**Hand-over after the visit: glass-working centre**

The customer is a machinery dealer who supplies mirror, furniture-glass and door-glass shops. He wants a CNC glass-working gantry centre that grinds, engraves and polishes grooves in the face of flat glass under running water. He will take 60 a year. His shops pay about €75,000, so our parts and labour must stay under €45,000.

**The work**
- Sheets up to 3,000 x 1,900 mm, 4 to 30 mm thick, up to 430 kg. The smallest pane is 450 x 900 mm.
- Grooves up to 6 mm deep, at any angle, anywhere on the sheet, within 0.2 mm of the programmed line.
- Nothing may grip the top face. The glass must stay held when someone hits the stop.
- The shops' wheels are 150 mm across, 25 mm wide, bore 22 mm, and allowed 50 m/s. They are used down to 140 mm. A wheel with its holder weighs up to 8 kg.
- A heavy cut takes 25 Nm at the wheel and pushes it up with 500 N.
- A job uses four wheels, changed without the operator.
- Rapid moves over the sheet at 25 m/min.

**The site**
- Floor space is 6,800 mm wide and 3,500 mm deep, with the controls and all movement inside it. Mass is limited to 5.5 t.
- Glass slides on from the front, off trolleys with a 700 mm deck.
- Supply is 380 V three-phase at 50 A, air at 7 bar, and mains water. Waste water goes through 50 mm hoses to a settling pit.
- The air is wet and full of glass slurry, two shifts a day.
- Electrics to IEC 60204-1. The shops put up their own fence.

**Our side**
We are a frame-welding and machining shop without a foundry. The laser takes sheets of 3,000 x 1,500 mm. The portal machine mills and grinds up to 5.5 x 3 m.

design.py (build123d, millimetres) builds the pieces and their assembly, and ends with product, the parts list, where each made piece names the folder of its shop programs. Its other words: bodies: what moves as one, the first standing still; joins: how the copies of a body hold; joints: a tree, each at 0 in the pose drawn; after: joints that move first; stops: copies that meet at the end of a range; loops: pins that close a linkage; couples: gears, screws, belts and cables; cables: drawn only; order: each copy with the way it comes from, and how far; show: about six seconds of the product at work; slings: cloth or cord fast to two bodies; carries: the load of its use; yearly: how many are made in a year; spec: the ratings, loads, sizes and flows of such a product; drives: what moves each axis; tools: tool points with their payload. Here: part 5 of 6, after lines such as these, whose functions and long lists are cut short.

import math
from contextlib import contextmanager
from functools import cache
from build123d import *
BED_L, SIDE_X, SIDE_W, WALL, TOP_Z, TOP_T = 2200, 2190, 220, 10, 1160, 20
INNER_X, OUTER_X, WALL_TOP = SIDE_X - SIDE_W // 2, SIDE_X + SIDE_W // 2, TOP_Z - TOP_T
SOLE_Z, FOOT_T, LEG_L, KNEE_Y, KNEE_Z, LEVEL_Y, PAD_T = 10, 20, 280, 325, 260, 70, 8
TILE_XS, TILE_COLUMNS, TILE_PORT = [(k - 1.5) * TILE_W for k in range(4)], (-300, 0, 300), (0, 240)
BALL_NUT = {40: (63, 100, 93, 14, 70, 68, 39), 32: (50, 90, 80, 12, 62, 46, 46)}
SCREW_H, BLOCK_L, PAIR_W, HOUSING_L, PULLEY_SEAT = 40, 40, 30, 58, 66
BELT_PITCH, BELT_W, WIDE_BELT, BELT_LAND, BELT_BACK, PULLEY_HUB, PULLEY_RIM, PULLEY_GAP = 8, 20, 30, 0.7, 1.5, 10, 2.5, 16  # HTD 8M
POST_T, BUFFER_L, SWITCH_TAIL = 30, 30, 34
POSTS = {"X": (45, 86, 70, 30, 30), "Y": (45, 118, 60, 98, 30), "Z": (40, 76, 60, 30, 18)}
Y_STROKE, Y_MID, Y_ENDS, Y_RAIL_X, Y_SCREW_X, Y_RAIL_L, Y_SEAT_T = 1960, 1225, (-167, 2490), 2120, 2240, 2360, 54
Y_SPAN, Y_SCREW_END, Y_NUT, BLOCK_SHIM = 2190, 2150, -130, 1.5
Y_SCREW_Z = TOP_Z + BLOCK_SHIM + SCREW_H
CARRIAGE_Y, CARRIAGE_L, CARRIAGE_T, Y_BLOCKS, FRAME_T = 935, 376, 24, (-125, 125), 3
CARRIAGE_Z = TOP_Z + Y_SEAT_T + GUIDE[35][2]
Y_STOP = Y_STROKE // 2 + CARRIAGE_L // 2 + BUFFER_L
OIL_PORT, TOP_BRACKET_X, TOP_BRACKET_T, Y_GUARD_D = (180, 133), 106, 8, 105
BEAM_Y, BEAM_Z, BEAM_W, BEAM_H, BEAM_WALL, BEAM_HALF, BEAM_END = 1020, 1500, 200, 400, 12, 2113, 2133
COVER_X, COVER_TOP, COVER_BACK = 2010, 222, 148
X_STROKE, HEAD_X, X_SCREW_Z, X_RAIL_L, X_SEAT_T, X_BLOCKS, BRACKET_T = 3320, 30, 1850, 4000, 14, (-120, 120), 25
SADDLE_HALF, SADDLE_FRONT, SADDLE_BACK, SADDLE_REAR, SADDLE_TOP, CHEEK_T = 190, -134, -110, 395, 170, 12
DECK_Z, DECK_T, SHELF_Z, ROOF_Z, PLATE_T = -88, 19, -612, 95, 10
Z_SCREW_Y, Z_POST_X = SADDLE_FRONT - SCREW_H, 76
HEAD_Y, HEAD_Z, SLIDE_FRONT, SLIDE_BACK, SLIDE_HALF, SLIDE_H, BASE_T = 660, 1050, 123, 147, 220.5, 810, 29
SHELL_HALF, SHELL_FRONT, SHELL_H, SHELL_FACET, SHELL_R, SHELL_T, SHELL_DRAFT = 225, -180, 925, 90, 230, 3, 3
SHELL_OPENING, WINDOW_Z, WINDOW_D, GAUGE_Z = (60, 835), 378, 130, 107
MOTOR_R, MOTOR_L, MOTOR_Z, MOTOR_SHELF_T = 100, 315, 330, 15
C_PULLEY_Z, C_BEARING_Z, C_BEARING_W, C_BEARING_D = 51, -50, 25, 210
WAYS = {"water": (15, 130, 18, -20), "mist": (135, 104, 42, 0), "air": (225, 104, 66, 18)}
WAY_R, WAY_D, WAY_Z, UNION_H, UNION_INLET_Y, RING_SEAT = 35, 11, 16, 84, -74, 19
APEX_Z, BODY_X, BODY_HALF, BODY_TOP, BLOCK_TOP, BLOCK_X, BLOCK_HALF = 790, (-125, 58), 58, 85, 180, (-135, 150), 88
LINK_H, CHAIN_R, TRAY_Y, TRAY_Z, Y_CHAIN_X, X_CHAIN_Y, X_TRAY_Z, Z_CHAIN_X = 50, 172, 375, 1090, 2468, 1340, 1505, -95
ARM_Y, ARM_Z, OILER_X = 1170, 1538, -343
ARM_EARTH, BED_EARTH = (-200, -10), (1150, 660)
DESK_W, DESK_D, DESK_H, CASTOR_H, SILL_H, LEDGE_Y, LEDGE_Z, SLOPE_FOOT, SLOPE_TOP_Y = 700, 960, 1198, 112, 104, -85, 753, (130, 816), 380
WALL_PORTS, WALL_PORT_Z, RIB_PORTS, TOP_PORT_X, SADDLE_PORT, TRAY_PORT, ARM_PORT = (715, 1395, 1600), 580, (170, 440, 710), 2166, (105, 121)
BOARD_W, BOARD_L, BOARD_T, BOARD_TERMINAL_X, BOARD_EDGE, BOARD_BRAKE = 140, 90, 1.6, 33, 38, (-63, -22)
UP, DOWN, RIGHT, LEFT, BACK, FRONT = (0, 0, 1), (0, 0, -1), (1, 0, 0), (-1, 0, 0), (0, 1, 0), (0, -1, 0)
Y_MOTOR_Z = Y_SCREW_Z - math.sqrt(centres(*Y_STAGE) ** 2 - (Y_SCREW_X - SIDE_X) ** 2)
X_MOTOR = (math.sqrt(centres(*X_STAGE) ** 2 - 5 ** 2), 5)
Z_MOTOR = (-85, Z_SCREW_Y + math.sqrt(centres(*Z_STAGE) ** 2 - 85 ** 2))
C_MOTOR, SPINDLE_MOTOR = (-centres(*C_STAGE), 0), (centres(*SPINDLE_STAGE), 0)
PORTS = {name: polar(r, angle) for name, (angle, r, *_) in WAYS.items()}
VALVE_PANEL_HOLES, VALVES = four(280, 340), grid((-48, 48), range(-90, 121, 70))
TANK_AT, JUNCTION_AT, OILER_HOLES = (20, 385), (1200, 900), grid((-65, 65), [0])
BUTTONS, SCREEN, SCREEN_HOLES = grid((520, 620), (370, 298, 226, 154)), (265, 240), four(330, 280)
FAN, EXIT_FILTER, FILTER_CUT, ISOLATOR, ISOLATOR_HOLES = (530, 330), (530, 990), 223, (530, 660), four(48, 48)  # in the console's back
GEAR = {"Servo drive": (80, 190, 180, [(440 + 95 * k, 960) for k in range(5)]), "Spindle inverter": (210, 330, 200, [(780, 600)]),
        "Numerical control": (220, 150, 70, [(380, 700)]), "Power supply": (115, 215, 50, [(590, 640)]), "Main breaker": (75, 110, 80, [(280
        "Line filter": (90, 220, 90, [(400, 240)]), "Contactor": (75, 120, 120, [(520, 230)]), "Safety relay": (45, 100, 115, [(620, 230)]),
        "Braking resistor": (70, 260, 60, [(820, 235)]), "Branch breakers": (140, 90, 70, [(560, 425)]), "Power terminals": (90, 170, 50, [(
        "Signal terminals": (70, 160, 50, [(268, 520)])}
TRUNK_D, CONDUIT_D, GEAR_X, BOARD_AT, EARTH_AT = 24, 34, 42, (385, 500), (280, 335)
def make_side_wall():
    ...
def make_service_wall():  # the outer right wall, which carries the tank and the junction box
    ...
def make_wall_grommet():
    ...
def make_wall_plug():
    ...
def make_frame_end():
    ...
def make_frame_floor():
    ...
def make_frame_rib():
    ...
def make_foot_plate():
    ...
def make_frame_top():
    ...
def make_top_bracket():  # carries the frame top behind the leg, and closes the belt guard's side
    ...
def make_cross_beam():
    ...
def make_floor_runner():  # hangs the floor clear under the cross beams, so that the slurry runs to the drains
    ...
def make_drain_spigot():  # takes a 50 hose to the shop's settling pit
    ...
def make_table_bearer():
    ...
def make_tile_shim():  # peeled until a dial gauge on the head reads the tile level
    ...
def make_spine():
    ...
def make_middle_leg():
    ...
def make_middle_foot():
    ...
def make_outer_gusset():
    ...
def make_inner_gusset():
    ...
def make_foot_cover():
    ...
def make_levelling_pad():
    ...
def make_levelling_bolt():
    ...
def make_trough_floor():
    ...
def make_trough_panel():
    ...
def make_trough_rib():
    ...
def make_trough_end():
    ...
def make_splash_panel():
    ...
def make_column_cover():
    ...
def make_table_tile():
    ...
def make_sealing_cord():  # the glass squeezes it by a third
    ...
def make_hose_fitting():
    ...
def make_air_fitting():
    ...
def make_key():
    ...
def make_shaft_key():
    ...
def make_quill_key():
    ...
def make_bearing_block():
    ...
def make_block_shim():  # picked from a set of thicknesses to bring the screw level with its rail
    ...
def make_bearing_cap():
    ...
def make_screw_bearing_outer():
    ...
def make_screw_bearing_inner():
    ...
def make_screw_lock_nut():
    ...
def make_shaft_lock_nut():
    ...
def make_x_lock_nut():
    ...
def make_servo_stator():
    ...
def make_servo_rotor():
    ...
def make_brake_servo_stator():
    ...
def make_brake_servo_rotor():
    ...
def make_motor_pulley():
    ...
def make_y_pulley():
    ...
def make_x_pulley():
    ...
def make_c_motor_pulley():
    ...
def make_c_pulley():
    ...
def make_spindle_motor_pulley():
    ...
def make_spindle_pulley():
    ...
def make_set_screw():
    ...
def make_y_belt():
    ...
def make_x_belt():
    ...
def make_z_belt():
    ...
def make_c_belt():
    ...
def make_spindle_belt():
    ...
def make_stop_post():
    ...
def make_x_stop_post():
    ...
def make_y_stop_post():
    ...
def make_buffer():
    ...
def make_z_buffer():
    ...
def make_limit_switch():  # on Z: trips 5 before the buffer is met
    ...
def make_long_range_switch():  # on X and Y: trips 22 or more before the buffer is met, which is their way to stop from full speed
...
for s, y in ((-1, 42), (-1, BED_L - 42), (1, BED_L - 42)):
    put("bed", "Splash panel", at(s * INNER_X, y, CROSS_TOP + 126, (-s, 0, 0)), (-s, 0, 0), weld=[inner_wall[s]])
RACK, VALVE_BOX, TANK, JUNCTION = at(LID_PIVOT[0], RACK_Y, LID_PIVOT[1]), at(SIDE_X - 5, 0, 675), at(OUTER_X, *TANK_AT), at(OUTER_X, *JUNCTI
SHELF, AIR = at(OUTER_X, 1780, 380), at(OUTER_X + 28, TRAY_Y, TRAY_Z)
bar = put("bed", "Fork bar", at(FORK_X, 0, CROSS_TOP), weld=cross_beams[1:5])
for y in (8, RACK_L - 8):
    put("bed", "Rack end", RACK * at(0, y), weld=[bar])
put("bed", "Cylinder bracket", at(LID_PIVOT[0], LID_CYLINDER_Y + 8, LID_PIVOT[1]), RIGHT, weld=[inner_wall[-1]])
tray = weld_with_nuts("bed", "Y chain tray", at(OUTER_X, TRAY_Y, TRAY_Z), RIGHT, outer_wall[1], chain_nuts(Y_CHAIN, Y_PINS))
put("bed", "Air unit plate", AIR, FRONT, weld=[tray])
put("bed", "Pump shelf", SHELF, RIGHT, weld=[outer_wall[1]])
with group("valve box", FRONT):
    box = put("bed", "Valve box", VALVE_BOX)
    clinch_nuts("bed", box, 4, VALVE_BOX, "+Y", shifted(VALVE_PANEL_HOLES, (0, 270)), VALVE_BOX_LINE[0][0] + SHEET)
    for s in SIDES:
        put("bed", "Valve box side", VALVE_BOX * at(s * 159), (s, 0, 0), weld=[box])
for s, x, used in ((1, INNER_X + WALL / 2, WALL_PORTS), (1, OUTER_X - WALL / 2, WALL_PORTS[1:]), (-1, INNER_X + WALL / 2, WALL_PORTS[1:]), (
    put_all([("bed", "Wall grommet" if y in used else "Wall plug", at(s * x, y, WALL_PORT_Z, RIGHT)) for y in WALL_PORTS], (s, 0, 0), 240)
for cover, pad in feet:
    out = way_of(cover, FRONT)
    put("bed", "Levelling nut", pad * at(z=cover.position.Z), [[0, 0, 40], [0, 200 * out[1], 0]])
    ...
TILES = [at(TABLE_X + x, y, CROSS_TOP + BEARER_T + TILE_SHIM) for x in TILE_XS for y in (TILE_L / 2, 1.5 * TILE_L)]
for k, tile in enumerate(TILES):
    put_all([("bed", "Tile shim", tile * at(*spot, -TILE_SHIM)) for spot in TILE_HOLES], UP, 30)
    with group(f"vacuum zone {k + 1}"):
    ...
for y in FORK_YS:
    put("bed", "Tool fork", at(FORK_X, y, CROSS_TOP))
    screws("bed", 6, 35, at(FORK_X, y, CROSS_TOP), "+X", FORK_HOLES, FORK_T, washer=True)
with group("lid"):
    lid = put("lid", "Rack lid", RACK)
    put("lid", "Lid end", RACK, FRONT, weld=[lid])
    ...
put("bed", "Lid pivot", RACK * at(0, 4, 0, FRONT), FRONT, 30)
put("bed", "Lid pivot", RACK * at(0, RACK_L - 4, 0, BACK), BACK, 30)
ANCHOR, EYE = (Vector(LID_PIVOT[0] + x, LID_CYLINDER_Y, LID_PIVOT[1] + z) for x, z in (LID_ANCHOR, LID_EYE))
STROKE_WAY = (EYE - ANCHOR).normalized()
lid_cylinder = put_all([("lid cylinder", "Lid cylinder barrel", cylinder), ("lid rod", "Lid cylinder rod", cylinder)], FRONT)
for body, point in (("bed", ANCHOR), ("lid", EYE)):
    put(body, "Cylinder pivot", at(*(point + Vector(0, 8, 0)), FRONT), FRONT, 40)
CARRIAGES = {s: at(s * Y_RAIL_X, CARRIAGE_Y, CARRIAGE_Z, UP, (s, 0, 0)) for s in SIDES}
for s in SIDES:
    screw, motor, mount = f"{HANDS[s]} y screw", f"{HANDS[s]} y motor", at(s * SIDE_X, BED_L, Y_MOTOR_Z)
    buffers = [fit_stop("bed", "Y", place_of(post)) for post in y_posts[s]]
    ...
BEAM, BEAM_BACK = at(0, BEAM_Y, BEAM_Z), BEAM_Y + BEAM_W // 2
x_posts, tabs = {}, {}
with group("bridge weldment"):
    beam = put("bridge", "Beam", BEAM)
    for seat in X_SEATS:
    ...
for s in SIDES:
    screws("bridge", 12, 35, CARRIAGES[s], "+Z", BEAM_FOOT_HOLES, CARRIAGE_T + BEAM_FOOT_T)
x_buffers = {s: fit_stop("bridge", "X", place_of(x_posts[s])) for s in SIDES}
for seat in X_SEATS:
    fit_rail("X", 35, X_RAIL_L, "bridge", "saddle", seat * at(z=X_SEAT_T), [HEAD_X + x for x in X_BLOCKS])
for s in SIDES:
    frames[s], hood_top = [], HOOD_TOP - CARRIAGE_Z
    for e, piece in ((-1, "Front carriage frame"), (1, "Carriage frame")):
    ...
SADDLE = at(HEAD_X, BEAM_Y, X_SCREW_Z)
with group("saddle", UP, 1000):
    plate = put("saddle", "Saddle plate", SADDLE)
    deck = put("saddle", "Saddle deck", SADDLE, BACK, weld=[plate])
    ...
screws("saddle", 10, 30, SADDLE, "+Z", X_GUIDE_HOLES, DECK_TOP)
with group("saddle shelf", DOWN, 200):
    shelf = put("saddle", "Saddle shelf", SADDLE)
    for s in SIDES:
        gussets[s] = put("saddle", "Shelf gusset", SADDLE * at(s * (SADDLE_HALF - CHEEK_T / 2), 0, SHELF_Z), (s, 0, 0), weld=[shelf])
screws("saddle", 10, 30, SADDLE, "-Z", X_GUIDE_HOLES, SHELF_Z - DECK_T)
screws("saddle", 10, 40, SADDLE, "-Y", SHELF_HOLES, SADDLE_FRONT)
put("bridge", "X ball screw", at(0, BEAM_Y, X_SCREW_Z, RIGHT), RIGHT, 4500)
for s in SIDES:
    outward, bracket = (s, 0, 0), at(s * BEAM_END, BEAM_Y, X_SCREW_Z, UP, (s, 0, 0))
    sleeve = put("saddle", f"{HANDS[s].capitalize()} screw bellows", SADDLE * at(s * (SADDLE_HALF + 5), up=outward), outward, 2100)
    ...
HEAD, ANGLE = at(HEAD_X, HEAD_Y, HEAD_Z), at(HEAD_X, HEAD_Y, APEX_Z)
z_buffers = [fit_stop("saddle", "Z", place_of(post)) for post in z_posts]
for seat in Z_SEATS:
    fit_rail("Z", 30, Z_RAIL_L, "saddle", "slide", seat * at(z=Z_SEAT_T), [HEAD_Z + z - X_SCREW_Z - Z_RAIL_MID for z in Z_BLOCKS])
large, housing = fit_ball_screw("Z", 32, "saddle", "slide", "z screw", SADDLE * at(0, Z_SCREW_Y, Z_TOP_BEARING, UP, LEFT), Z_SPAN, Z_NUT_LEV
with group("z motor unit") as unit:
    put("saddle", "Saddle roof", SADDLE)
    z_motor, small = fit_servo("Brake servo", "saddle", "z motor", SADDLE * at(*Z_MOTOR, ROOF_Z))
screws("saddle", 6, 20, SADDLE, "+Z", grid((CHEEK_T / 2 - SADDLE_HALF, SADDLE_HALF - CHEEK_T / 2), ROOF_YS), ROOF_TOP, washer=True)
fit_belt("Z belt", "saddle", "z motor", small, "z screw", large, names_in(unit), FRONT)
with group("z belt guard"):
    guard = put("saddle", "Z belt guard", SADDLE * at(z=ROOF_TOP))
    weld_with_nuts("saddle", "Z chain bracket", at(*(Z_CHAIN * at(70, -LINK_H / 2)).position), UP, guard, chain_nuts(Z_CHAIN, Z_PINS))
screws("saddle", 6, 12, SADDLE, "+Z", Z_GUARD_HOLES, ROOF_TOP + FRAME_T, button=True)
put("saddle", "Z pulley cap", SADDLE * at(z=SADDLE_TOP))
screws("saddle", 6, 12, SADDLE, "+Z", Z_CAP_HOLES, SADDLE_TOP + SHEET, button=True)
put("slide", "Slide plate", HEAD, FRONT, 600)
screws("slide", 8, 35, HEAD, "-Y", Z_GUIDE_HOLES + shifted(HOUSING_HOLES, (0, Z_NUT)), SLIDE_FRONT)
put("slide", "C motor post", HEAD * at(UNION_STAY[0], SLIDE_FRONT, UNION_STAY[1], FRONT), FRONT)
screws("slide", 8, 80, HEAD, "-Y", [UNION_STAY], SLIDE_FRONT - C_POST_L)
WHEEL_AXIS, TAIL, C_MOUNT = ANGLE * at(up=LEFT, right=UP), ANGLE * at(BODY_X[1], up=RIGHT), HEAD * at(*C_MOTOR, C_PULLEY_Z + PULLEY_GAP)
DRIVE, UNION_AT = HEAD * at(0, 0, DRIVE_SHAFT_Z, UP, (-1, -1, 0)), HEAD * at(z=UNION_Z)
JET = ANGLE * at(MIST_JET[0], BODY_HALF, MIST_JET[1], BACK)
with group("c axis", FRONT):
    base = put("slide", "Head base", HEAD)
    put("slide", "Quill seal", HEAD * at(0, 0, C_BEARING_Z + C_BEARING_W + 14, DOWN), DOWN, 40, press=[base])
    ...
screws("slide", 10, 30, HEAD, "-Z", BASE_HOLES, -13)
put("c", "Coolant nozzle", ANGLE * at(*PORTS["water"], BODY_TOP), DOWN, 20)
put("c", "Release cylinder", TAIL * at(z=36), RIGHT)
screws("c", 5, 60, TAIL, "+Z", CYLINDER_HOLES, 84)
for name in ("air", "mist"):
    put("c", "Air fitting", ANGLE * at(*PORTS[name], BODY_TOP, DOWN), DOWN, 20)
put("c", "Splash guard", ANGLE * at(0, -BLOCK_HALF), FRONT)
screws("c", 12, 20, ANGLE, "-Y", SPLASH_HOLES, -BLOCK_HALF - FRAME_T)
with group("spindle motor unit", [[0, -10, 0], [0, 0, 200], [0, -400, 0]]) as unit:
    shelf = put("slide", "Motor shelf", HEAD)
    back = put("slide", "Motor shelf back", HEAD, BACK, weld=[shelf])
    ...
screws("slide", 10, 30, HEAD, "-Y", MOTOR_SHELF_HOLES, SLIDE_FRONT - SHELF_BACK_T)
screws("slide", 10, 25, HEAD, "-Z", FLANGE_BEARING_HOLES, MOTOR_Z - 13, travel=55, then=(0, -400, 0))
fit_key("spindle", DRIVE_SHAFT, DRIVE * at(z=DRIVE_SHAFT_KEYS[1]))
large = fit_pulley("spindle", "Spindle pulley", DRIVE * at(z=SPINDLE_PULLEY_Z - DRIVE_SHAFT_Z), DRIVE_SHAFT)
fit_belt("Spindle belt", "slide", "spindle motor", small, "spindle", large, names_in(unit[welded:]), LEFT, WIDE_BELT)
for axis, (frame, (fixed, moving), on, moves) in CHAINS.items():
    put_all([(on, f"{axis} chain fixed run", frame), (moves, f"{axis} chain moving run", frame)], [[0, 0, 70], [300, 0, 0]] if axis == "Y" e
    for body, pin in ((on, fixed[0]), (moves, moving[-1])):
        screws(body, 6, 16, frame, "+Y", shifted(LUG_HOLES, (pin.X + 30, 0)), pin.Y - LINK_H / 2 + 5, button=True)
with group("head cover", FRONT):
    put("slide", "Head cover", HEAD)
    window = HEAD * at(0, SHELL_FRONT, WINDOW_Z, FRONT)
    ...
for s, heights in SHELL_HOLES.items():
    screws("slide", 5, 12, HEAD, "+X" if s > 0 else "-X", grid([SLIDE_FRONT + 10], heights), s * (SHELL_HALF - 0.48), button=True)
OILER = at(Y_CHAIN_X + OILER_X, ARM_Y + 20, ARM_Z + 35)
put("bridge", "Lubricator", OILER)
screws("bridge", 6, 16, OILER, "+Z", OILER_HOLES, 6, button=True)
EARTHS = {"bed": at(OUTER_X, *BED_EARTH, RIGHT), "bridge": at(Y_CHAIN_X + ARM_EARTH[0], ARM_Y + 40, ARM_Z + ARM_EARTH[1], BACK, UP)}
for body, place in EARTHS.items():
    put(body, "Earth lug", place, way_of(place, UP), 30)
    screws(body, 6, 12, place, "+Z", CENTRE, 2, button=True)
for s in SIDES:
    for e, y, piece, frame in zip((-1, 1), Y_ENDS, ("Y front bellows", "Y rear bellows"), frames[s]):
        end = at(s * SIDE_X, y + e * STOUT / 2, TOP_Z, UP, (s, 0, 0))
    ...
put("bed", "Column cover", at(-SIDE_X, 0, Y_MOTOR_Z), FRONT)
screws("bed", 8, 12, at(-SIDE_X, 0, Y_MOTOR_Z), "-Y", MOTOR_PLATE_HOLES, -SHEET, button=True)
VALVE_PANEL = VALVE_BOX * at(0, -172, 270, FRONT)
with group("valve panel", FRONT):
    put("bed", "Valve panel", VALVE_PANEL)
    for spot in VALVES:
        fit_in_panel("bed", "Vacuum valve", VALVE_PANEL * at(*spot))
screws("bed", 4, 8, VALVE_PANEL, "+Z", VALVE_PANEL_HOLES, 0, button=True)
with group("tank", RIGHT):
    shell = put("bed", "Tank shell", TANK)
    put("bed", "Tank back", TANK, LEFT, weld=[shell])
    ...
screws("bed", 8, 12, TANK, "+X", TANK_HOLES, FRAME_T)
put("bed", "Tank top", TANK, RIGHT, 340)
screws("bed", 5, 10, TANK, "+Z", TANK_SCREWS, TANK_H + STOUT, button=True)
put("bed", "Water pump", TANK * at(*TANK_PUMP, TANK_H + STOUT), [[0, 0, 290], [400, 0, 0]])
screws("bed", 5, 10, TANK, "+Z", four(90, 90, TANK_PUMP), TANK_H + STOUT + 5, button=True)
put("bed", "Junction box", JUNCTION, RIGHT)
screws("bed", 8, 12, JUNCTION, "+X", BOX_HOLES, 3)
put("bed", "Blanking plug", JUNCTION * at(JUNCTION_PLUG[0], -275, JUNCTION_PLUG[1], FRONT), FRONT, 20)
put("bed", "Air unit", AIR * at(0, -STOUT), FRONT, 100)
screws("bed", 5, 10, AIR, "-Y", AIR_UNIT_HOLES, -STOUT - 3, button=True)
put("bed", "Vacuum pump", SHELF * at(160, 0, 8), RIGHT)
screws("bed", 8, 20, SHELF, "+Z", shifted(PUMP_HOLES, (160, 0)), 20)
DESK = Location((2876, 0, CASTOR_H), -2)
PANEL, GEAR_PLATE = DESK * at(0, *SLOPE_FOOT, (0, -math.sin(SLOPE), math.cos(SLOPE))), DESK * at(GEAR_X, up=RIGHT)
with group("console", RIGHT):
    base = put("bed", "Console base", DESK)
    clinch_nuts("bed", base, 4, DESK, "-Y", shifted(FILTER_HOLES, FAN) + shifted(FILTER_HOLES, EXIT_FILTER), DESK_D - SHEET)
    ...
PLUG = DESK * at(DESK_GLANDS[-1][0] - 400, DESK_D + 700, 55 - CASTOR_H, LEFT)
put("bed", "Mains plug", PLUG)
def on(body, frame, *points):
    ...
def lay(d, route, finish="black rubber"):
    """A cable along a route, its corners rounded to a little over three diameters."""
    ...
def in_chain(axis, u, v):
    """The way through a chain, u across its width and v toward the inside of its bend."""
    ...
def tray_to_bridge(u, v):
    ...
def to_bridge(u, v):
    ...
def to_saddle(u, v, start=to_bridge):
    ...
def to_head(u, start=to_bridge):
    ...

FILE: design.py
def to_side_frame(s, u, v, x):
    y, z = WALL_PORTS[1] + u, WALL_PORT_Z + v
    return on("bed", at(), (OUTER_X + 70 - v, y, JUNCTION.position.Z - 150), (OUTER_X + 70 - v, y, z), (s * x, y, z))


def terminal(name, end, u=0, number=0):
    """A terminal at the top (1) or bottom (-1) of a piece of switchgear, and the way out from it."""
    _, height, depth, spots = GEAR[name]
    x, y = spots[number][0] + u, spots[number][1] + end * (height / 2 - 14)
    return on("bed", GEAR_PLATE, (x, y, depth + 10), (x, y, 280))


def on_board(x, y):
    return on("bed", GEAR_PLATE * at(*BOARD_AT), (x, y, 10 + BOARD_T + 12), (x, y, 260))


def board_terminal(side, end):
    return on_board(side * BOARD_TERMINAL_X, end * BOARD_EDGE)


def behind(frame, x, y, depth):
    return on("bed", frame, (x, y, -depth), (x, y, -depth - 50))


def wire(d, start, end, finish="grey plastic"):
    lay(d, start + end[::-1], finish)


# In the console, and the conduits from there to the junction box
CABLES, POWER, FEEDBACK, HOSE = [], "black rubber", "#55585e plastic", "#2a5fb0 plastic"
x, z = DESK_GLANDS[-1]
mains = on("bed", DESK, (x, DESK_D - 220, ISOLATOR[1] - 25), (x, DESK_D - 220, z), (x, DESK_D + 130, z), (x, DESK_D + 330, 16 - CASTOR_H))
wire(TRUNK_D, on("bed", isolator, (x - ISOLATOR[0], 25, -75)) + mains, on("bed", PLUG, (0, 0, 0), (0, 0, -400)), POWER)
wire(14, on("bed", isolator, (-20, -25, -75), (-20, -25, -200)), terminal("Main breaker", -1), POWER)
for k, (x, z) in enumerate(DESK_GLANDS[:-1]):
    start = terminal("Signal terminals" if k < 2 else "Power terminals", -1, 13 - 26 * (k % 2))[:1]
    _, y, level = (DESK.inverse() * Location(start[0][1])).position
    down = [(x, y, level), (x, y, z)] if k < 2 else [(200, y, level), (x, y, z)]
    mouth = on("bed", DESK, (x, DESK_D - 12, z))
    lay(TRUNK_D, start + on("bed", DESK, *down) + mouth, POWER)  # the bundle that a conduit holds
    if k < 2:
        (u, v), outside = JUNCTION_GLANDS[k], on("bed", DESK, (x, DESK_D + 160 + 40 * k, z))
        wire(CONDUIT_D, mouth + outside + on("bed", at(*outside[0][1]), (-300, 0, -170)), on("bed", JUNCTION, (u, -290, v), (u, -480, v), (u + 110, -480, v - 220), (u + 330, -400, -560)), POWER)
    else:
        u, v = JUNCTION_FLOOR_GLANDS[k - 2]
        wire(CONDUIT_D, mouth + on("bed", DESK, (x, DESK_D + 255 + v, z)), on("bed", JUNCTION, (u, v, -165), (u, v, CASTOR_H + z - JUNCTION_AT[1])), POWER)
EARTH, LUG_WAY = "green plastic", [(0, 26, 4), (0, 55, 4)]
wire(6, terminal("Main breaker", -1, -22), on("bed", GEAR_PLATE * at(*EARTH_AT), *LUG_WAY, (0, 55, 280)), EARTH)  # protective earth
wire(6, terminal("Main breaker", -1, 22), terminal("Power terminals", -1, -28), EARTH)
wire(14, terminal("Main breaker", 1), terminal("Line filter", 1), POWER)
wire(14, terminal("Line filter", -1), terminal("Contactor", -1), POWER)
wire(14, terminal("Contactor", 1, 15), terminal("Spindle inverter", -1, -70), POWER)
wire(14, terminal("Spindle inverter", -1), terminal("Power terminals", 1, 32), POWER)
wire(8, terminal("Spindle inverter", -1, 70), terminal("Braking resistor", 1), POWER)
wire(10, terminal("Contactor", 1, -15), terminal("Branch breakers", -1, -40), POWER)
wire(10, terminal("Line filter", -1, 25), terminal("Branch breakers", -1, 30), POWER)
for d, u, load in ((10, -40, terminal("Servo drive", -1, -20)), (8, 15, terminal("Power terminals", -1, 28)), (8, 55, terminal("Power supply", -1, 30))):
    wire(d, terminal("Branch breakers", 1, u), load, POWER)
for k in range(5):
    wire(6, terminal("Servo drive", 1, -26, k), terminal("Servo drive", 1, 26, k - 1) if k else terminal("Numerical control", 1, 10), FEEDBACK)  # bus
    wire(4, terminal("Servo drive", 1, -14, k), terminal("Servo drive", 1, 14, k - 1) if k else terminal("Safety relay", -1, 10), "yellow plastic")  # safe torque off
    wire(8, terminal("Servo drive", 1, 0, k), terminal("Signal terminals", 1, 9 * k - 25), FEEDBACK)
    wire(10, terminal("Servo drive", -1, 0, k), terminal("Power terminals", 1, 12 * k - 33), POWER)
    if k:
        wire(7, terminal("Servo drive", -1, 20, k - 1), terminal("Servo drive", -1, -20, k), POWER)
wire(4, terminal("Servo drive", 1, 14, 4), terminal("Spindle inverter", 1, 80), "yellow plastic")
wire(6, terminal("Numerical control", 1, 90), terminal("Spindle inverter", 1, -80), FEEDBACK)
wire(8, terminal("Spindle inverter", 1, -40), terminal("Signal terminals", 1, 22), FEEDBACK)
for k, load in enumerate((terminal("Numerical control", 1, 70), terminal("Safety relay", 1, -8), board_terminal(-1, 1), behind(PANEL, SCREEN[0] + 60, SCREEN[1], 45), behind(fan, -40, 0, 110))):
    wire(5, terminal("Power supply", 1, 20 * k - 40), load, "red plastic")
wire(5, terminal("Safety relay", -1, -5), terminal("Contactor", -1, 22))
for y in (-2.5, 2.5):  # the Z brake's 24 V, out to two instant contacts in series and back
    wire(3, on_board(BOARD_BRAKE[0], BOARD_BRAKE[1] + y), terminal("Safety relay", 1 if y > 0 else -1, -14), "red plastic")
wire(4, terminal("Safety relay", 1, 14), terminal("Numerical control", -1, 40), "yellow plastic")  # quick stop
wire(8, terminal("Numerical control", -1, -20), board_terminal(1, 1))
for u, source in ((-24, terminal("Numerical control", -1, -50)), (17, board_terminal(-1, -1)), (25, board_terminal(1, -1))):
    wire(7, terminal("Signal terminals", -1, u), source)
wire(7, terminal("Numerical control", 1, 30), behind(PANEL, SCREEN[0] + 100, SCREEN[1], 45))
wire(5, terminal("Numerical control", -1, -80), behind(DESK * at(DESK_W, *USB_PORT, RIGHT), 0, 0, 45))
for k, spot in enumerate(BUTTONS):
    wire(5, behind(PANEL, *spot, 45), terminal("Numerical control", 1, 12 * k - 95) if k < 7 else terminal("Signal terminals", 1, 28))
wire(5, terminal("Signal terminals", -1, 0), terminal("Safety relay", 1, 8))  # emergency stop and the fence's gate switch, in series

# On the bed
RIB_ZS = [KNEE_Z + 6 + z for z in RIB_PORTS]
for s in SIDES:
    for d, e, finish in ((10, -1, POWER), (8, 1, FEEDBACK)):
        x = SIDE_X + 18 * e
        lay(d, to_side_frame(s, 20 + 6 * e, 8 * s, x) + on("bed", at(s * x), (0, 1560, RIB_ZS[1]), (0, BED_L - 150, RIB_ZS[1]), (0, BED_L - 150, Y_MOTOR_Z - 60)), finish)
        tail, level = Y_MID + e * (Y_STOP + SWITCH_TAIL), TOP_Z + Y_SEAT_T + POSTS["Y"][3]
        lay(4, to_side_frame(s, 4 * e, 8 * s, TOP_PORT_X) + on("bed", at(s * TOP_PORT_X), (0, WALL_PORTS[1] + 4 * e, TOP_Z + 20), (0, tail + 17 * e, TOP_Z + 20)) + on("bed", at(s * Y_RAIL_X), (0, tail + 17 * e, level), (0, tail, level)))
for k, reach in enumerate((57, 135)):
    port, y = ANCHOR + STROKE_WAY * reach, WALL_PORTS[2] + 12 * k
    lay(6, to_side_frame(-1, -20, -8 - 10 * k, SIDE_X + 60) + on("bed", at(), (-SIDE_X - 60, y, WALL_PORT_Z), (25 - INNER_X, y, WALL_PORT_Z), (25 - INNER_X, y, 1080), (port.X, port.Y + 110, 1110), port + Vector(0, 60, 0), port + Vector(0, 19, 0)))
lay(8, on("bed", AIR, (20, -41, -95), (-14, -41, -95), (-14, 400, -95)) + on("bed", JUNCTION, (14, -275, 95)), HOSE)
lay(6, on("bed", EARTHS["bed"], *LUG_WAY, (0, JUNCTION_AT[1] - 150 - BED_EARTH[1], 16)), EARTH)


def from_tank(number, y):
    """From the water pump through one of the tank's grommets, and on to y."""
    x, z = TANK_PORTS[number]
    return on("bed", TANK, (x, TANK_PUMP[1] + math.sqrt(45 ** 2 - (x - TANK_PUMP[0]) ** 2), z), (x, y - TANK_AT[0], z))


VACUUM_PUMP = PLACES["Vacuum pump"][0]
lay(8, from_tank(0, 1000) + on("bed", JUNCTION, (TANK_PORTS[0][0], 1000 - JUNCTION_AT[0], -150)))
lay(8, from_tank(1, 1450) + on("bed", VACUUM_PUMP, (0, -220, 125), (0, -135, 125)), HOSE)  # ring water
lay(10, on("bed", JUNCTION, (30, 275, -120)) + on("bed", VACUUM_PUMP, (-130, 45, 392), (0, 45, 392), (0, 45, 250)))
lay(25, on("bed", VACUUM_PUMP, (50, -100, 255), (50, -100, 345), (50, 570, 345), (-520, 570, 345), (-520, 570, 30)), "grey plastic")  # air and water leave into the rear gutter
lay(16, on("bed", VACUUM_PUMP, (-50, -145, 350), (-50, -205, 350), (-50, -190, 207)) + on("bed", at(SIDE_X + 30), (0, WALL_PORTS[2] - 10, WALL_PORT_Z + 15), (0, 1250, RIB_ZS[2] + 25), (0, 100, RIB_ZS[2] + 25))
    + on("bed", VALVE_PANEL, (-18, VALVES[-1][1], -150), (-18, VALVES[-1][1], -32), (39, VALVES[-1][1], -32)), HOSE)
for a, b in [(k, k + 1) for k in (0, 1, 2, 4, 5, 6)] + [(0, 4)]:  # the valves' inlets are linked
    way = (Vector(VALVES[b]) - Vector(VALVES[a])).normalized() * 9
    lay(10, on("bed", VALVE_PANEL * at(z=-32), Vector(VALVES[a]) + way, Vector(VALVES[b]) - way), HOSE)
for k, (tile, spot) in enumerate(zip(TILES, VALVES)):
    u, v, port = 12 * (k // 2) - 18, 12 * (k % 2), (tile * at(*TILE_PORT, -20)).position
    y = WALL_PORTS[2 * (k % 2)] + u
    lay(10, on("bed", VALVE_PANEL, (*spot, -45), (*spot, -85)) + on("bed", at(SIDE_X + u), (0, -25, Y_MOTOR_Z + v), (0, 100, Y_MOTOR_Z + v), (0, 400, RIB_ZS[2] + v), (0, y, RIB_ZS[2] + v), (0, y, WALL_PORT_Z))
        + on("bed", at(), (port.X + 150, y, WALL_PORT_Z), (port.X, port.Y, WALL_PORT_Z), port), HOSE)

# On the bridge
for s, u in ((1, -62), (-1, -54)):
    switch = place_of(x_posts[s]) * at(-SWITCH_TAIL, 0, POSTS["X"][3])
    tray = [] if s > 0 else [(1800, X_CHAIN_Y + u, ARM_Z + 9), (1500, X_CHAIN_Y - 100, X_TRAY_Z + 8)]
    lay(4, to_bridge(u, -9) + on("bridge", at(), *tray, (switch.position.X + 60 * s, *(tray[-1][1:] if tray else (X_CHAIN_Y + u, ARM_Z + 9)))) + on("bridge", switch, (-60, 0, 0), (0, 0, 0)))
lay(5, to_bridge(-56, 9) + on("bridge", OILER, (120, 94, -44), (60, 130, -44), (-25, 130, -44), (-25, 130, 20), (-25, 90, 20)))
lay(6, to_bridge(-44, 9)[:-1] + on("bridge", EARTHS["bridge"], (1, -44 - ARM_EARTH[0], 34), (0, 85, 34), *LUG_WAY[::-1]), EARTH)

# Oil: a line to each Y nut, and two that wet the X screw and the Z screw beside their nuts. The filling hose hangs on the screw bracket.
OIL = "#d9d4c4 plastic"
lay(10, on("bridge", OILER, (0, -12, 220), (0, -48, 220), (55, -75, 220), (55, -130, 220), (55, -130, 120), (55, -210, 85), (55, -310, 150), (55, -310, 240), (55, -230, 310)) + on("bridge", at(BEAM_END + BRACKET_T, BEAM_Y, X_SCREW_Z), (0, -25, 35)), OIL)
for s in SIDES:
    level, nut_y, nut_z = CARRIAGE_Z + OIL_PORT[1], Y_NUT + HOUSING_L / 2 + 7, Y_SCREW_Z - CARRIAGE_Z
    along_beam = [] if s > 0 else [(x, BEAM_BACK + 2.5, level) for x in (1900, -1900)] + [(-2100, CARRIAGE_Y + 315, level)]
    inside = [(OIL_PORT[0], 315, OIL_PORT[1]), (OIL_PORT[0], 140, OIL_PORT[1]), (221, nut_y, OIL_PORT[1]), (221, nut_y, nut_z), (Y_SCREW_X - Y_RAIL_X + BALL_NUT[40][2] / 2, nut_y, nut_z)]
    lay(4, on("bridge", OILER, (35 * s, 60, 0), (35 * s, 60, level - OILER.position.Z)) + on("bridge", at(), *along_beam) + on("bridge", CARRIAGES[s], *((x, s * y, z) for x, y, z in inside)), OIL)

for u, z, end in ((-36, SADDLE_PORT[1] + 5, [(SADDLE_PORT[0], Z_SCREW_Y - 16, SADDLE_PORT[1] + 5), (SADDLE_PORT[0], Z_SCREW_Y - 16, 38), (16, Z_SCREW_Y - 3, 38)]),
                  (-42, SADDLE_PORT[1], [(SADDLE_PORT[0], SADDLE_REAR + 25, SADDLE_PORT[1]), (SADDLE_PORT[0], SADDLE_REAR + 25, 60), (60, 0, 60), (60, 0, 25.5)])):
    start = on("bridge", OILER, (3 * u + 117, 75, 0), (3 * u + 117, 75, -26)) + on("bridge", at(), (COVER_X + 40, X_CHAIN_Y + u, ARM_Z + 9))
    lay(4, start + in_chain("X", u, 9) + on("saddle", SADDLE, (SADDLE_PORT[0], X_CHAIN_Y - BEAM_Y + u, z), *end), OIL)

# On the saddle
for d, u, finish, (x, y, z) in ((10, 28, POWER, (-156, X_MOTOR[0] + 60, X_MOTOR[1] + 18)), (8, 16, FEEDBACK, (-156, X_MOTOR[0] + 60, X_MOTOR[1] - 18)),
                                (11, 3, POWER, (Z_MOTOR[0] - 18, Z_MOTOR[1] + 60, ROOF_Z - 207)), (8, -10, FEEDBACK, (Z_MOTOR[0] + 18, Z_MOTOR[1] + 60, ROOF_Z - 207))):
    lay(d, to_saddle(u, -9) + on("saddle", SADDLE, (-40 - u, X_CHAIN_Y - BEAM_Y + u, SADDLE_PORT[1]), (-40 - u, SADDLE_REAR + 75 - u, SADDLE_PORT[1]), (x, SADDLE_REAR + 75 - u, z), (x, y, z)), finish)
for e, post in zip((1, -1), z_posts):
    u, x, tail = 4 * e - 26, SADDLE_PORT[0] + 3 * e, (SADDLE.inverse() * place_of(post) * at(-SWITCH_TAIL, 0, POSTS["Z"][3])).position
    lay(4, to_saddle(u, -9) + on("saddle", SADDLE, (x, X_CHAIN_Y - BEAM_Y + u, SADDLE_PORT[1]), (x, SADDLE_FRONT - 22, SADDLE_PORT[1]), (x + 4, SADDLE_FRONT - 22, tail.Z - 35 * e), tail - Vector(0, 0, 35 * e), tail))

# In the head: power and feedback to both motors; water, oil mist and release air to the union, and on from the head block
CHAIN_FOOT = SLIDE_FRONT - LINK_H / 2 + 4


def from_water_pump(u, v):
    return from_tank(2, 1400) + on("bed", at(), (Y_CHAIN_X + u, TRAY_PORT + v, TANK_AT[1] + TANK_PORTS[2][1])) + tray_to_bridge(u, v)


def into_head(u, z, start=to_bridge):
    return to_head(u, start) + on("slide", HEAD, (Z_CHAIN_X + u, CHAIN_FOOT, z))


box_x, box_top = SPINDLE_MOTOR[0] + TERMINAL_BOX[0] + 2, MOTOR_Z + TERMINAL_BOX[3] - 2
lay(16, into_head(28.5, 565) + on("slide", HEAD, (box_x + 16, 60, 565), (box_x + 16, -114, 565), (box_x + 16, -114, box_top)), POWER)
lay(8, into_head(-13.5, 585) + on("slide", HEAD, (-105, 40, 585), (105, -114, 585), (105, -114, 230), (box_x, -114, 230)), FEEDBACK)
for d, u, e, finish in ((9, -22.5, 1, POWER), (8, -31.5, -1, FEEDBACK)):
    lay(d, into_head(u, 470) + on("slide", C_MOUNT, (15 * e, -100, 470 - C_PULLEY_Z - PULLEY_GAP), (15 * e, -100, 175), (15 * e, -62, 175)), finish)
for name, d, u, z, start, by in (("water", 16, 12, 205, from_water_pump, [(-78, -10)]), ("mist", 6, 0.5, 178, to_bridge, [(-70, 20), (-50, -105), (0, -115)]), ("air", 6, -6, 165, to_bridge, [(-76, 20), (-56, -112), (18, -122)])):
    inlet = (WAYS[name][3], UNION_INLET_Y)
    lay(d, into_head(u, z, start) + on("slide", HEAD, *((*spot, z) for spot in [*by, inlet])) + on("slide", UNION_AT, (*inlet, UNION_H - 4)), HOSE)
lay(6, on("slide", HEAD, (0, UNION_INLET_Y - 14, GAUGE_Z), (0, SHELL_FRONT + 30, GAUGE_Z)), HOSE)  # the gauge shows that the gears have their mist
lay(6, on("c", ANGLE, (*PORTS["air"], BODY_TOP - 20), (*PORTS["air"], 0), (BODY_X[1] + 60, PORTS["air"][1], 0), (BODY_X[1] + 60, -47, 0)), HOSE)
lay(6, on("c", ANGLE, (*PORTS["mist"], BODY_TOP - 20), (*PORTS["mist"], 20), (PORTS["mist"][0] - 5, 125, 20)) + on("c", JET, (0, 0, 125 - BODY_HALF), (0, 0, 20)), HOSE)

if __name__ == "__main__":
    assembly = Compound(children=[
        *[place * make_side_wall() for place in PLACES["Side wall"]],  # Side wall
        *[place * make_frame_floor() for place in PLACES["Frame floor"]],  # Frame floor
        *[place * make_frame_rib() for place in PLACES["Frame rib"]],  # Frame rib
        *[place * make_frame_end() for place in PLACES["Frame end"]],  # Frame end
        *[place * make_service_wall() for place in PLACES["Service wall"]],  # Service wall
        *[place * make_foot_plate() for place in PLACES["Foot plate"]],  # Foot plate
        *[place * make_frame_top() for place in PLACES["Frame top"]],  # Frame top
        *[place * make_top_bracket() for place in PLACES["Top bracket"]],  # Top bracket
        *[place * make_y_rail_seat() for place in PLACES["Y rail seat"]],  # Y rail seat
        *[place * make_y_stop_post() for place in PLACES["Y stop post"]],  # Y stop post
        *[place * make_cross_beam() for place in PLACES["Cross beam"]],  # Cross beam
        *[place * make_table_bearer() for place in PLACES["Table bearer"]],  # Table bearer
        *[place * make_floor_runner() for place in PLACES["Floor runner"]],  # Floor runner
        *[place * make_trough_floor() for place in PLACES["Trough floor"]],  # Trough floor
        *[place * make_drain_spigot() for place in PLACES["Drain spigot"]],  # Drain spigot
        *[place * make_spine() for place in PLACES["Spine"]],  # Spine
        *[place * make_trough_panel() for place in PLACES["Trough panel"]],  # Trough panel
        *[place * make_trough_rib() for place in PLACES["Trough rib"]],  # Trough rib
        *[place * make_middle_leg() for place in PLACES["Middle leg"]],  # Middle leg
        *[place * make_middle_foot() for place in PLACES["Middle foot"]],  # Middle foot
        *[place * make_trough_end() for place in PLACES["Trough end"]],  # Trough end
        *[place * make_inner_gusset() for place in PLACES["Inner gusset"]],  # Inner gusset
        *[place * make_outer_gusset() for place in PLACES["Outer gusset"]],  # Outer gusset
        *[place * make_splash_panel() for place in PLACES["Splash panel"]],  # Splash panel
        *[place * make_fork_bar() for place in PLACES["Fork bar"]],  # Fork bar
        *[place * make_rack_end() for place in PLACES["Rack end"]],  # Rack end
        *[place * make_cylinder_bracket() for place in PLACES["Cylinder bracket"]],  # Cylinder bracket
        *[place * make_y_chain_tray() for place in PLACES["Y chain tray"]],  # Y chain tray
        *[place * make_large_clinch_nut() for place in PLACES["Large clinch nut"]],  # Large clinch nut
        *[place * make_air_unit_plate() for place in PLACES["Air unit plate"]],  # Air unit plate
        *[place * make_pump_shelf() for place in PLACES["Pump shelf"]],  # Pump shelf
        *[place * make_valve_box() for place in PLACES["Valve box"]],  # Valve box
        *[place * make_small_clinch_nut() for place in PLACES["Small clinch nut"]],  # Small clinch nut
        *[place * make_valve_box_side() for place in PLACES["Valve box side"]],  # Valve box side
        *[place * make_wall_grommet() for place in PLACES["Wall grommet"]],  # Wall grommet
        *[place * make_wall_plug() for place in PLACES["Wall plug"]],  # Wall plug
        *[place * make_levelling_nut() for place in PLACES["Levelling nut"]],  # Levelling nut
        *[place * make_levelling_bolt() for place in PLACES["Levelling bolt"]],  # Levelling bolt
        *[place * make_levelling_pad() for place in PLACES["Levelling pad"]],  # Levelling pad
        *[place * make_foot_cover() for place in PLACES["Foot cover"]],  # Foot cover
        *[place * button_screw(5, 10) for place in PLACES["Button screw M5x10"]],  # Button screw M5x10
        *[place * make_tile_shim() for place in PLACES["Tile shim"]],  # Tile shim
        *[place * make_table_tile() for place in PLACES["Table tile"]],  # Table tile
        *[place * make_sealing_cord() for place in PLACES["Sealing cord"]],  # Sealing cord
        *[place * make_hose_fitting() for place in PLACES["Hose fitting"]],  # Hose fitting
        *[place * cap_screw(8, 30) for place in PLACES["Cap screw M8x30"]],  # Cap screw M8x30
        *[place * make_tool_fork() for place in PLACES["Tool fork"]],  # Tool fork
        *[place * make_small_washer() for place in PLACES["Small washer"]],  # Small washer
        *[place * cap_screw(6, 35) for place in PLACES["Cap screw M6x35"]],  # Cap screw M6x35
        *[place * make_rack_lid() for place in PLACES["Rack lid"]],  # Rack lid
        *[place * make_lid_end() for place in PLACES["Lid end"]],  # Lid end
        *[place * make_lid_stiffener() for place in PLACES["Lid stiffener"]],  # Lid stiffener
        *[place * make_lid_lug() for place in PLACES["Lid lug"]],  # Lid lug
        *[place * make_lid_pivot() for place in PLACES["Lid pivot"]],  # Lid pivot
        *[place * make_lid_cylinder_barrel() for place in PLACES["Lid cylinder barrel"]],  # Lid cylinder barrel
        *[place * make_lid_cylinder_rod() for place in PLACES["Lid cylinder rod"]],  # Lid cylinder rod
        *[place * make_cylinder_pivot() for place in PLACES["Cylinder pivot"]],  # Cylinder pivot
        *[place * make_long_range_switch() for place in PLACES["Long range switch"]],  # Long range switch
        *[place * make_buffer() for place in PLACES["Buffer"]],  # Buffer
        *[place * make_y_rail() for place in PLACES["Y rail"]],  # Y rail
        *[place * make_y_guide_block() for place in PLACES["Y guide block"]],  # Y guide block
        *[place * make_block_shim() for place in PLACES["Block shim"]],  # Block shim
        *[place * make_y_ball_screw() for place in PLACES["Y ball screw"]],  # Y ball screw
        *[place * make_y_ball_nut() for place in PLACES["Y ball nut"]],  # Y ball nut
        *[place * make_y_nut_housing() for place in PLACES["Y nut housing"]],  # Y nut housing
        *[place * cap_screw(8, 25) for place in PLACES["Cap screw M8x25"]],  # Cap screw M8x25
        *[place * make_bearing_block() for place in PLACES["Bearing block"]],  # Bearing block
        *[place * make_screw_bearing_outer() for place in PLACES["Screw bearing outer"]],  # Screw bearing outer
        *[place * make_screw_bearing_inner() for place in PLACES["Screw bearing inner"]],  # Screw bearing inner
        *[place * make_screw_lock_nut() for place in PLACES["Screw lock nut"]],  # Screw lock nut
        *[place * make_bearing_cap() for place in PLACES["Bearing cap"]],  # Bearing cap
        *[place * cap_screw(5, 16) for place in PLACES["Cap screw M5x16"]],  # Cap screw M5x16
        *[place * make_key() for place in PLACES["Key"]],  # Key
        *[place * make_y_pulley() for place in PLACES["Y pulley"]],  # Y pulley
        *[place * make_set_screw() for place in PLACES["Set screw"]],  # Set screw
        *[place * cap_screw(8, 80) for place in PLACES["Cap screw M8x80"]],  # Cap screw M8x80
        *[place * make_y_motor_plate() for place in PLACES["Y motor plate"]],  # Y motor plate
        *[place * make_servo_stator() for place in PLACES["Servo stator"]],  # Servo stator
        *[place * make_servo_rotor() for place in PLACES["Servo rotor"]],  # Servo rotor
        *[place * cap_screw(8, 20) for place in PLACES["Cap screw M8x20"]],  # Cap screw M8x20
        *[place * make_motor_pulley() for place in PLACES["Motor pulley"]],  # Motor pulley
        *[place * make_large_washer() for place in PLACES["Large washer"]],  # Large washer
        *[place * make_y_belt() for place in PLACES["Y belt"]],  # Y belt
        *[place * make_y_belt_guard() for place in PLACES["Y belt guard"]],  # Y belt guard
        *[place * make_carriage_plate() for place in PLACES["Carriage plate"]],  # Carriage plate
        *[place * cap_screw(10, 25) for place in PLACES["Cap screw M10x25"]],  # Cap screw M10x25
        *[place * make_beam() for place in PLACES["Beam"]],  # Beam
        *[place * make_x_rail_seat() for place in PLACES["X rail seat"]],  # X rail seat
        *[place * make_beam_end() for place in PLACES["Beam end"]],  # Beam end
        *[place * make_beam_foot() for place in PLACES["Beam foot"]],  # Beam foot
        *[place * make_bellows_tab() for place in PLACES["Bellows tab"]],  # Bellows tab
        *[place * make_x_stop_post() for place in PLACES["X stop post"]],  # X stop post
        *[place * make_x_chain_tray() for place in PLACES["X chain tray"]],  # X chain tray
        *[place * make_cable_tray() for place in PLACES["Cable tray"]],  # Cable tray
        *[place * make_arm_spacer() for place in PLACES["Arm spacer"]],  # Arm spacer
        *[place * make_chain_arm() for place in PLACES["Chain arm"]],  # Chain arm
        *[place * make_chain_ledge() for place in PLACES["Chain ledge"]],  # Chain ledge
        *[place * cap_screw(12, 35) for place in PLACES["Cap screw M12x35"]],  # Cap screw M12x35
        *[place * make_x_rail() for place in PLACES["X rail"]],  # X rail
        *[place * make_x_guide_block() for place in PLACES["X guide block"]],  # X guide block
        *[place * make_front_carriage_frame() for place in PLACES["Front carriage frame"]],  # Front carriage frame
        *[place * make_hood_lug() for place in PLACES["Hood lug"]],  # Hood lug
        *[place * button_screw(6, 12) for place in PLACES["Button screw M6x12"]],  # Button screw M6x12
        *[place * make_carriage_frame() for place in PLACES["Carriage frame"]],  # Carriage frame
        *[place * make_oil_grommet() for place in PLACES["Oil grommet"]],  # Oil grommet
        *[place * make_end_cover_band() for place in PLACES["End cover band"]],  # End cover band
        *[place * make_end_cover_cheek() for place in PLACES["End cover cheek"]],  # End cover cheek
        *[place * make_end_cover_tab() for place in PLACES["End cover tab"]],  # End cover tab
        *[place * make_carriage_hood() for place in PLACES["Carriage hood"]],  # Carriage hood
        *[place * make_saddle_plate() for place in PLACES["Saddle plate"]],  # Saddle plate
        *[place * make_saddle_deck() for place in PLACES["Saddle deck"]],  # Saddle deck
        *[place * make_saddle_cheek() for place in PLACES["Saddle cheek"]],  # Saddle cheek
        *[place * make_bellows_collar() for place in PLACES["Bellows collar"]],  # Bellows collar
        *[place * make_z_rail_seat() for place in PLACES["Z rail seat"]],  # Z rail seat
        *[place * make_stop_post() for place in PLACES["Stop post"]],  # Stop post
        *[place * make_x_ball_nut() for place in PLACES["X ball nut"]],  # X ball nut
        *[place * make_x_bearing_cap() for place in PLACES["X bearing cap"]],  # X bearing cap
        *[place * make_x_bearing_outer() for place in PLACES["X bearing outer"]],  # X bearing outer
        *[place * make_x_bearing_inner() for place in PLACES["X bearing inner"]],  # X bearing inner
        *[place * make_x_lock_nut() for place in PLACES["X lock nut"]],  # X lock nut
        *[place * make_x_nut_housing() for place in PLACES["X nut housing"]],  # X nut housing
        *[place * make_x_pulley() for place in PLACES["X pulley"]],  # X pulley
        *[place * cap_screw(10, 35) for place in PLACES["Cap screw M10x35"]],  # Cap screw M10x35
        *[place * make_x_motor_plate() for place in PLACES["X motor plate"]],  # X motor plate
        *[place * cap_screw(6, 30) for place in PLACES["Cap screw M6x30"]],  # Cap screw M6x30
        *[place * make_x_belt() for place in PLACES["X belt"]],  # X belt
        *[place * cap_screw(10, 30) for place in PLACES["Cap screw M10x30"]],  # Cap screw M10x30
        *[place * make_saddle_shelf() for place in PLACES["Saddle shelf"]],  # Saddle shelf
        *[place * make_shelf_gusset() for place in PLACES["Shelf gusset"]],  # Shelf gusset
        *[place * cap_screw(10, 40) for place in PLACES["Cap screw M10x40"]],  # Cap screw M10x40
        *[place * make_x_ball_screw() for place in PLACES["X ball screw"]],  # X ball screw
        *[place * make_right_screw_bellows() for place in PLACES["Right screw bellows"]],  # Right screw bellows
        *[place * make_hose_clip() for place in PLACES["Hose clip"]],  # Hose clip
        *[place * make_screw_bracket() for place in PLACES["Screw bracket"]],  # Screw bracket
        *[place * cap_screw(12, 30) for place in PLACES["Cap screw M12x30"]],  # Cap screw M12x30
        *[place * make_shaft_lock_nut() for place in PLACES["Shaft lock nut"]],  # Shaft lock nut
        *[place * make_left_screw_bellows() for place in PLACES["Left screw bellows"]],  # Left screw bellows
        *[place * make_limit_switch() for place in PLACES["Limit switch"]],  # Limit switch
        *[place * make_z_buffer() for place in PLACES["Z buffer"]],  # Z buffer
        *[place * make_z_rail() for place in PLACES["Z rail"]],  # Z rail
        *[place * make_z_guide_block() for place in PLACES["Z guide block"]],  # Z guide block
        *[place * make_z_ball_screw() for place in PLACES["Z ball screw"]],  # Z ball screw
        *[place * make_z_ball_nut() for place in PLACES["Z ball nut"]],  # Z ball nut
        *[place * make_z_nut_housing() for place in PLACES["Z nut housing"]],  # Z nut housing
        *[place * make_saddle_roof() for place in PLACES["Saddle roof"]],  # Saddle roof
        *[place * make_brake_servo_stator() for place in PLACES["Brake servo stator"]],  # Brake servo stator
        *[place * make_brake_servo_rotor() for place in PLACES["Brake servo rotor"]],  # Brake servo rotor
        *[place * cap_screw(6, 20) for place in PLACES["Cap screw M6x20"]],  # Cap screw M6x20
        *[place * make_z_belt() for place in PLACES["Z belt"]],  # Z belt
        *[place * make_z_belt_guard() for place in PLACES["Z belt guard"]],  # Z belt guard
        *[place * make_z_chain_bracket() for place in PLACES["Z chain bracket"]],  # Z chain bracket
        *[place * make_z_pulley_cap() for place in PLACES["Z pulley cap"]],  # Z pulley cap
        *[place * make_slide_plate() for place in PLACES["Slide plate"]],  # Slide plate
        *[place * cap_screw(8, 35) for place in PLACES["Cap screw M8x35"]],  # Cap screw M8x35
        *[place * make_c_motor_post() for place in PLACES["C motor post"]],  # C motor post
        *[place * make_head_base() for place in PLACES["Head base"]],  # Head base
        *[place * make_quill_seal() for place in PLACES["Quill seal"]],  # Quill seal
        *[place * make_c_bearing_outer() for place in PLACES["C bearing outer"]],  # C bearing outer
        *[place * make_c_bearing_inner() for place in PLACES["C bearing inner"]],  # C bearing inner
        *[place * make_quill() for place in PLACES["Quill"]],  # Quill
        *[place * make_way_plug() for place in PLACES["Way plug"]],  # Way plug
        *[place * make_tail_bearing_outer() for place in PLACES["Tail bearing outer"]],  # Tail bearing outer
        *[place * make_tail_bearing_inner() for place in PLACES["Tail bearing inner"]],  # Tail bearing inner
        *[place * make_quill_key() for place in PLACES["Quill key"]],  # Quill key
        *[place * make_c_pulley() for place in PLACES["C pulley"]],  # C pulley
        *[place * make_c_motor_plate() for place in PLACES["C motor plate"]],  # C motor plate
        *[place * make_c_gear_motor() for place in PLACES["C gear motor"]],  # C gear motor
        *[place * make_c_output_shaft() for place in PLACES["C output shaft"]],  # C output shaft
        *[place * make_c_motor_pulley() for place in PLACES["C motor pulley"]],  # C motor pulley
        *[place * make_c_belt() for place in PLACES["C belt"]],  # C belt
        *[place * cap_screw(8, 90) for place in PLACES["Cap screw M8x90"]],  # Cap screw M8x90
        *[place * make_union_rotor() for place in PLACES["Union rotor"]],  # Union rotor
        *[place * make_union_housing() for place in PLACES["Union housing"]],  # Union housing
        *[place * cap_screw(8, 100) for place in PLACES["Cap screw M8x100"]],  # Cap screw M8x100
        *[place * make_drive_shaft() for place in PLACES["Drive shaft"]],  # Drive shaft
        *[place * make_shaft_key() for place in PLACES["Shaft key"]],  # Shaft key
        *[place * make_coupling_hub() for place in PLACES["Coupling hub"]],  # Coupling hub
        *[place * make_flange_bearing_outer() for place in PLACES["Flange bearing outer"]],  # Flange bearing outer
        *[place * make_flange_bearing_inner() for place in PLACES["Flange bearing inner"]],  # Flange bearing inner
        *[place * make_gear_body() for place in PLACES["Gear body"]],  # Gear body
        *[place * make_wheel_shaft() for place in PLACES["Wheel shaft"]],  # Wheel shaft
        *[place * make_seal_cap() for place in PLACES["Seal cap"]],  # Seal cap
        *[place * make_shaft_seal() for place in PLACES["Shaft seal"]],  # Shaft seal
        *[place * make_shaft_bearing_outer() for place in PLACES["Shaft bearing outer"]],  # Shaft bearing outer
        *[place * make_shaft_bearing_inner() for place in PLACES["Shaft bearing inner"]],  # Shaft bearing inner
        *[place * make_gear_spacer() for place in PLACES["Gear spacer"]],  # Gear spacer
        *[place * cap_screw(5, 20) for place in PLACES["Cap screw M5x20"]],  # Cap screw M5x20
        *[place * make_bevel_gear() for place in PLACES["Bevel gear"]],  # Bevel gear
        *[place * make_rear_cap() for place in PLACES["Rear cap"]],  # Rear cap
        *[place * make_drawbar() for place in PLACES["Drawbar"]],  # Drawbar
        *[place * make_wheel_holder() for place in PLACES["Wheel holder"]],  # Wheel holder
        *[place * make_diamond_wheel() for place in PLACES["Diamond wheel"]],  # Diamond wheel
        *[place * make_wheel_nut() for place in PLACES["Wheel nut"]],  # Wheel nut
        *[place * make_head_block() for place in PLACES["Head block"]],  # Head block
        *[place * make_input_shaft() for place in PLACES["Input shaft"]],  # Input shaft
        *[place * make_centring_ring() for place in PLACES["Centring ring"]],  # Centring ring
        *[place * make_mist_nozzle() for place in PLACES["Mist nozzle"]],  # Mist nozzle
        *[place * make_oil_trap() for place in PLACES["Oil trap"]],  # Oil trap
        *[place * make_coupling_spider() for place in PLACES["Coupling spider"]],  # Coupling spider
        *[place * make_water_ring() for place in PLACES["Water ring"]],  # Water ring
        *[place * cap_screw(10, 80) for place in PLACES["Cap screw M10x80"]],  # Cap screw M10x80
        *[place * make_coolant_nozzle() for place in PLACES["Coolant nozzle"]],  # Coolant nozzle
        *[place * make_release_cylinder() for place in PLACES["Release cylinder"]],  # Release cylinder
        *[place * cap_screw(5, 60) for place in PLACES["Cap screw M5x60"]],  # Cap screw M5x60
        *[place * make_air_fitting() for place in PLACES["Air fitting"]],  # Air fitting
        *[place * make_splash_guard() for place in PLACES["Splash guard"]],  # Splash guard
        *[place * cap_screw(12, 20) for place in PLACES["Cap screw M12x20"]],  # Cap screw M12x20
        *[place * make_motor_shelf() for place in PLACES["Motor shelf"]],  # Motor shelf
        *[place * make_motor_shelf_back() for place in PLACES["Motor shelf back"]],  # Motor shelf back
        *[place * make_motor_shelf_rib() for place in PLACES["Motor shelf rib"]],  # Motor shelf rib

        *[place * make_spindle_housing() for place in PLACES["Spindle housing"]],  # Spindle housing
        *[place * make_spindle_rotor() for place in PLACES["Spindle rotor"]],  # Spindle rotor
        *[place * make_motor_washer() for place in PLACES["Motor washer"]],  # Motor washer
        *[place * make_spindle_motor_pulley() for place in PLACES["Spindle motor pulley"]],  # Spindle motor pulley
        *[place * make_spindle_pulley() for place in PLACES["Spindle pulley"]],  # Spindle pulley
        *[place * make_spindle_belt() for place in PLACES["Spindle belt"]],  # Spindle belt
        *[place * make_y_chain_fixed_run() for place in PLACES["Y chain fixed run"]],  # Y chain fixed run
        *[place * make_y_chain_moving_run() for place in PLACES["Y chain moving run"]],  # Y chain moving run
        *[place * button_screw(6, 16) for place in PLACES["Button screw M6x16"]],  # Button screw M6x16
        *[place * make_x_chain_fixed_run() for place in PLACES["X chain fixed run"]],  # X chain fixed run
        *[place * make_x_chain_moving_run() for place in PLACES["X chain moving run"]],  # X chain moving run
        *[place * make_z_chain_fixed_run() for place in PLACES["Z chain fixed run"]],  # Z chain fixed run
        *[place * make_z_chain_moving_run() for place in PLACES["Z chain moving run"]],  # Z chain moving run
        *[place * make_head_cover() for place in PLACES["Head cover"]],  # Head cover
        *[place * make_window() for place in PLACES["Window"]],  # Window
        *[place * make_window_bezel() for place in PLACES["Window bezel"]],  # Window bezel
        *[place * button_screw(4, 12) for place in PLACES["Button screw M4x12"]],  # Button screw M4x12
        *[place * make_air_gauge() for place in PLACES["Air gauge"]],  # Air gauge
        *[place * make_panel_nut() for place in PLACES["Panel nut"]],  # Panel nut
        *[place * button_screw(5, 12) for place in PLACES["Button screw M5x12"]],  # Button screw M5x12
        *[place * make_lubricator() for place in PLACES["Lubricator"]],  # Lubricator
        *[place * make_earth_lug() for place in PLACES["Earth lug"]],  # Earth lug
        *[place * make_bellows_end_plate() for place in PLACES["Bellows end plate"]],  # Bellows end plate
        *[place * make_y_front_bellows() for place in PLACES["Y front bellows"]],  # Y front bellows
        *[place * make_y_rear_bellows() for place in PLACES["Y rear bellows"]],  # Y rear bellows
        *[place * make_upper_right_bellows() for place in PLACES["Upper right bellows"]],  # Upper right bellows
        *[place * make_lower_right_bellows() for place in PLACES["Lower right bellows"]],  # Lower right bellows
        *[place * make_upper_left_bellows() for place in PLACES["Upper left bellows"]],  # Upper left bellows
        *[place * make_lower_left_bellows() for place in PLACES["Lower left bellows"]],  # Lower left bellows
        *[place * make_column_cover() for place in PLACES["Column cover"]],  # Column cover
        *[place * button_screw(8, 12) for place in PLACES["Button screw M8x12"]],  # Button screw M8x12
        *[place * make_valve_panel() for place in PLACES["Valve panel"]],  # Valve panel
        *[place * make_vacuum_valve() for place in PLACES["Vacuum valve"]],  # Vacuum valve
        *[place * button_screw(4, 8) for place in PLACES["Button screw M4x8"]],  # Button screw M4x8
        *[place * make_tank_shell() for place in PLACES["Tank shell"]],  # Tank shell
        *[place * make_tank_back() for place in PLACES["Tank back"]],  # Tank back
        *[place * make_tank_side() for place in PLACES["Tank side"]],  # Tank side
        *[place * make_tank_gusset() for place in PLACES["Tank gusset"]],  # Tank gusset
        *[place * make_tank_lug() for place in PLACES["Tank lug"]],  # Tank lug
        *[place * make_sight_glass() for place in PLACES["Sight glass"]],  # Sight glass
        *[place * make_float_valve() for place in PLACES["Float valve"]],  # Float valve
        *[place * make_tank_grommet() for place in PLACES["Tank grommet"]],  # Tank grommet
        *[place * cap_screw(8, 12) for place in PLACES["Cap screw M8x12"]],  # Cap screw M8x12
        *[place * make_tank_top() for place in PLACES["Tank top"]],  # Tank top
        *[place * make_water_pump() for place in PLACES["Water pump"]],  # Water pump
        *[place * make_junction_box() for place in PLACES["Junction box"]],  # Junction box
        *[place * make_blanking_plug() for place in PLACES["Blanking plug"]],  # Blanking plug
        *[place * make_air_unit() for place in PLACES["Air unit"]],  # Air unit
        *[place * make_vacuum_pump() for place in PLACES["Vacuum pump"]],  # Vacuum pump
        *[place * make_console_base() for place in PLACES["Console base"]],  # Console base
        *[place * make_castor_bar() for place in PLACES["Castor bar"]],  # Castor bar
        *[place * make_console_left_side() for place in PLACES["Console left side"]],  # Console left side
        *[place * make_mounting_plate() for place in PLACES["Mounting plate"]],  # Mounting plate
        *[place * make_middle_clinch_nut() for place in PLACES["Middle clinch nut"]],  # Middle clinch nut
        *[place * make_console_right_side() for place in PLACES["Console right side"]],  # Console right side
        *[place * make_door_frame() for place in PLACES["Door frame"]],  # Door frame
        *[place * make_console_hood() for place in PLACES["Console hood"]],  # Console hood
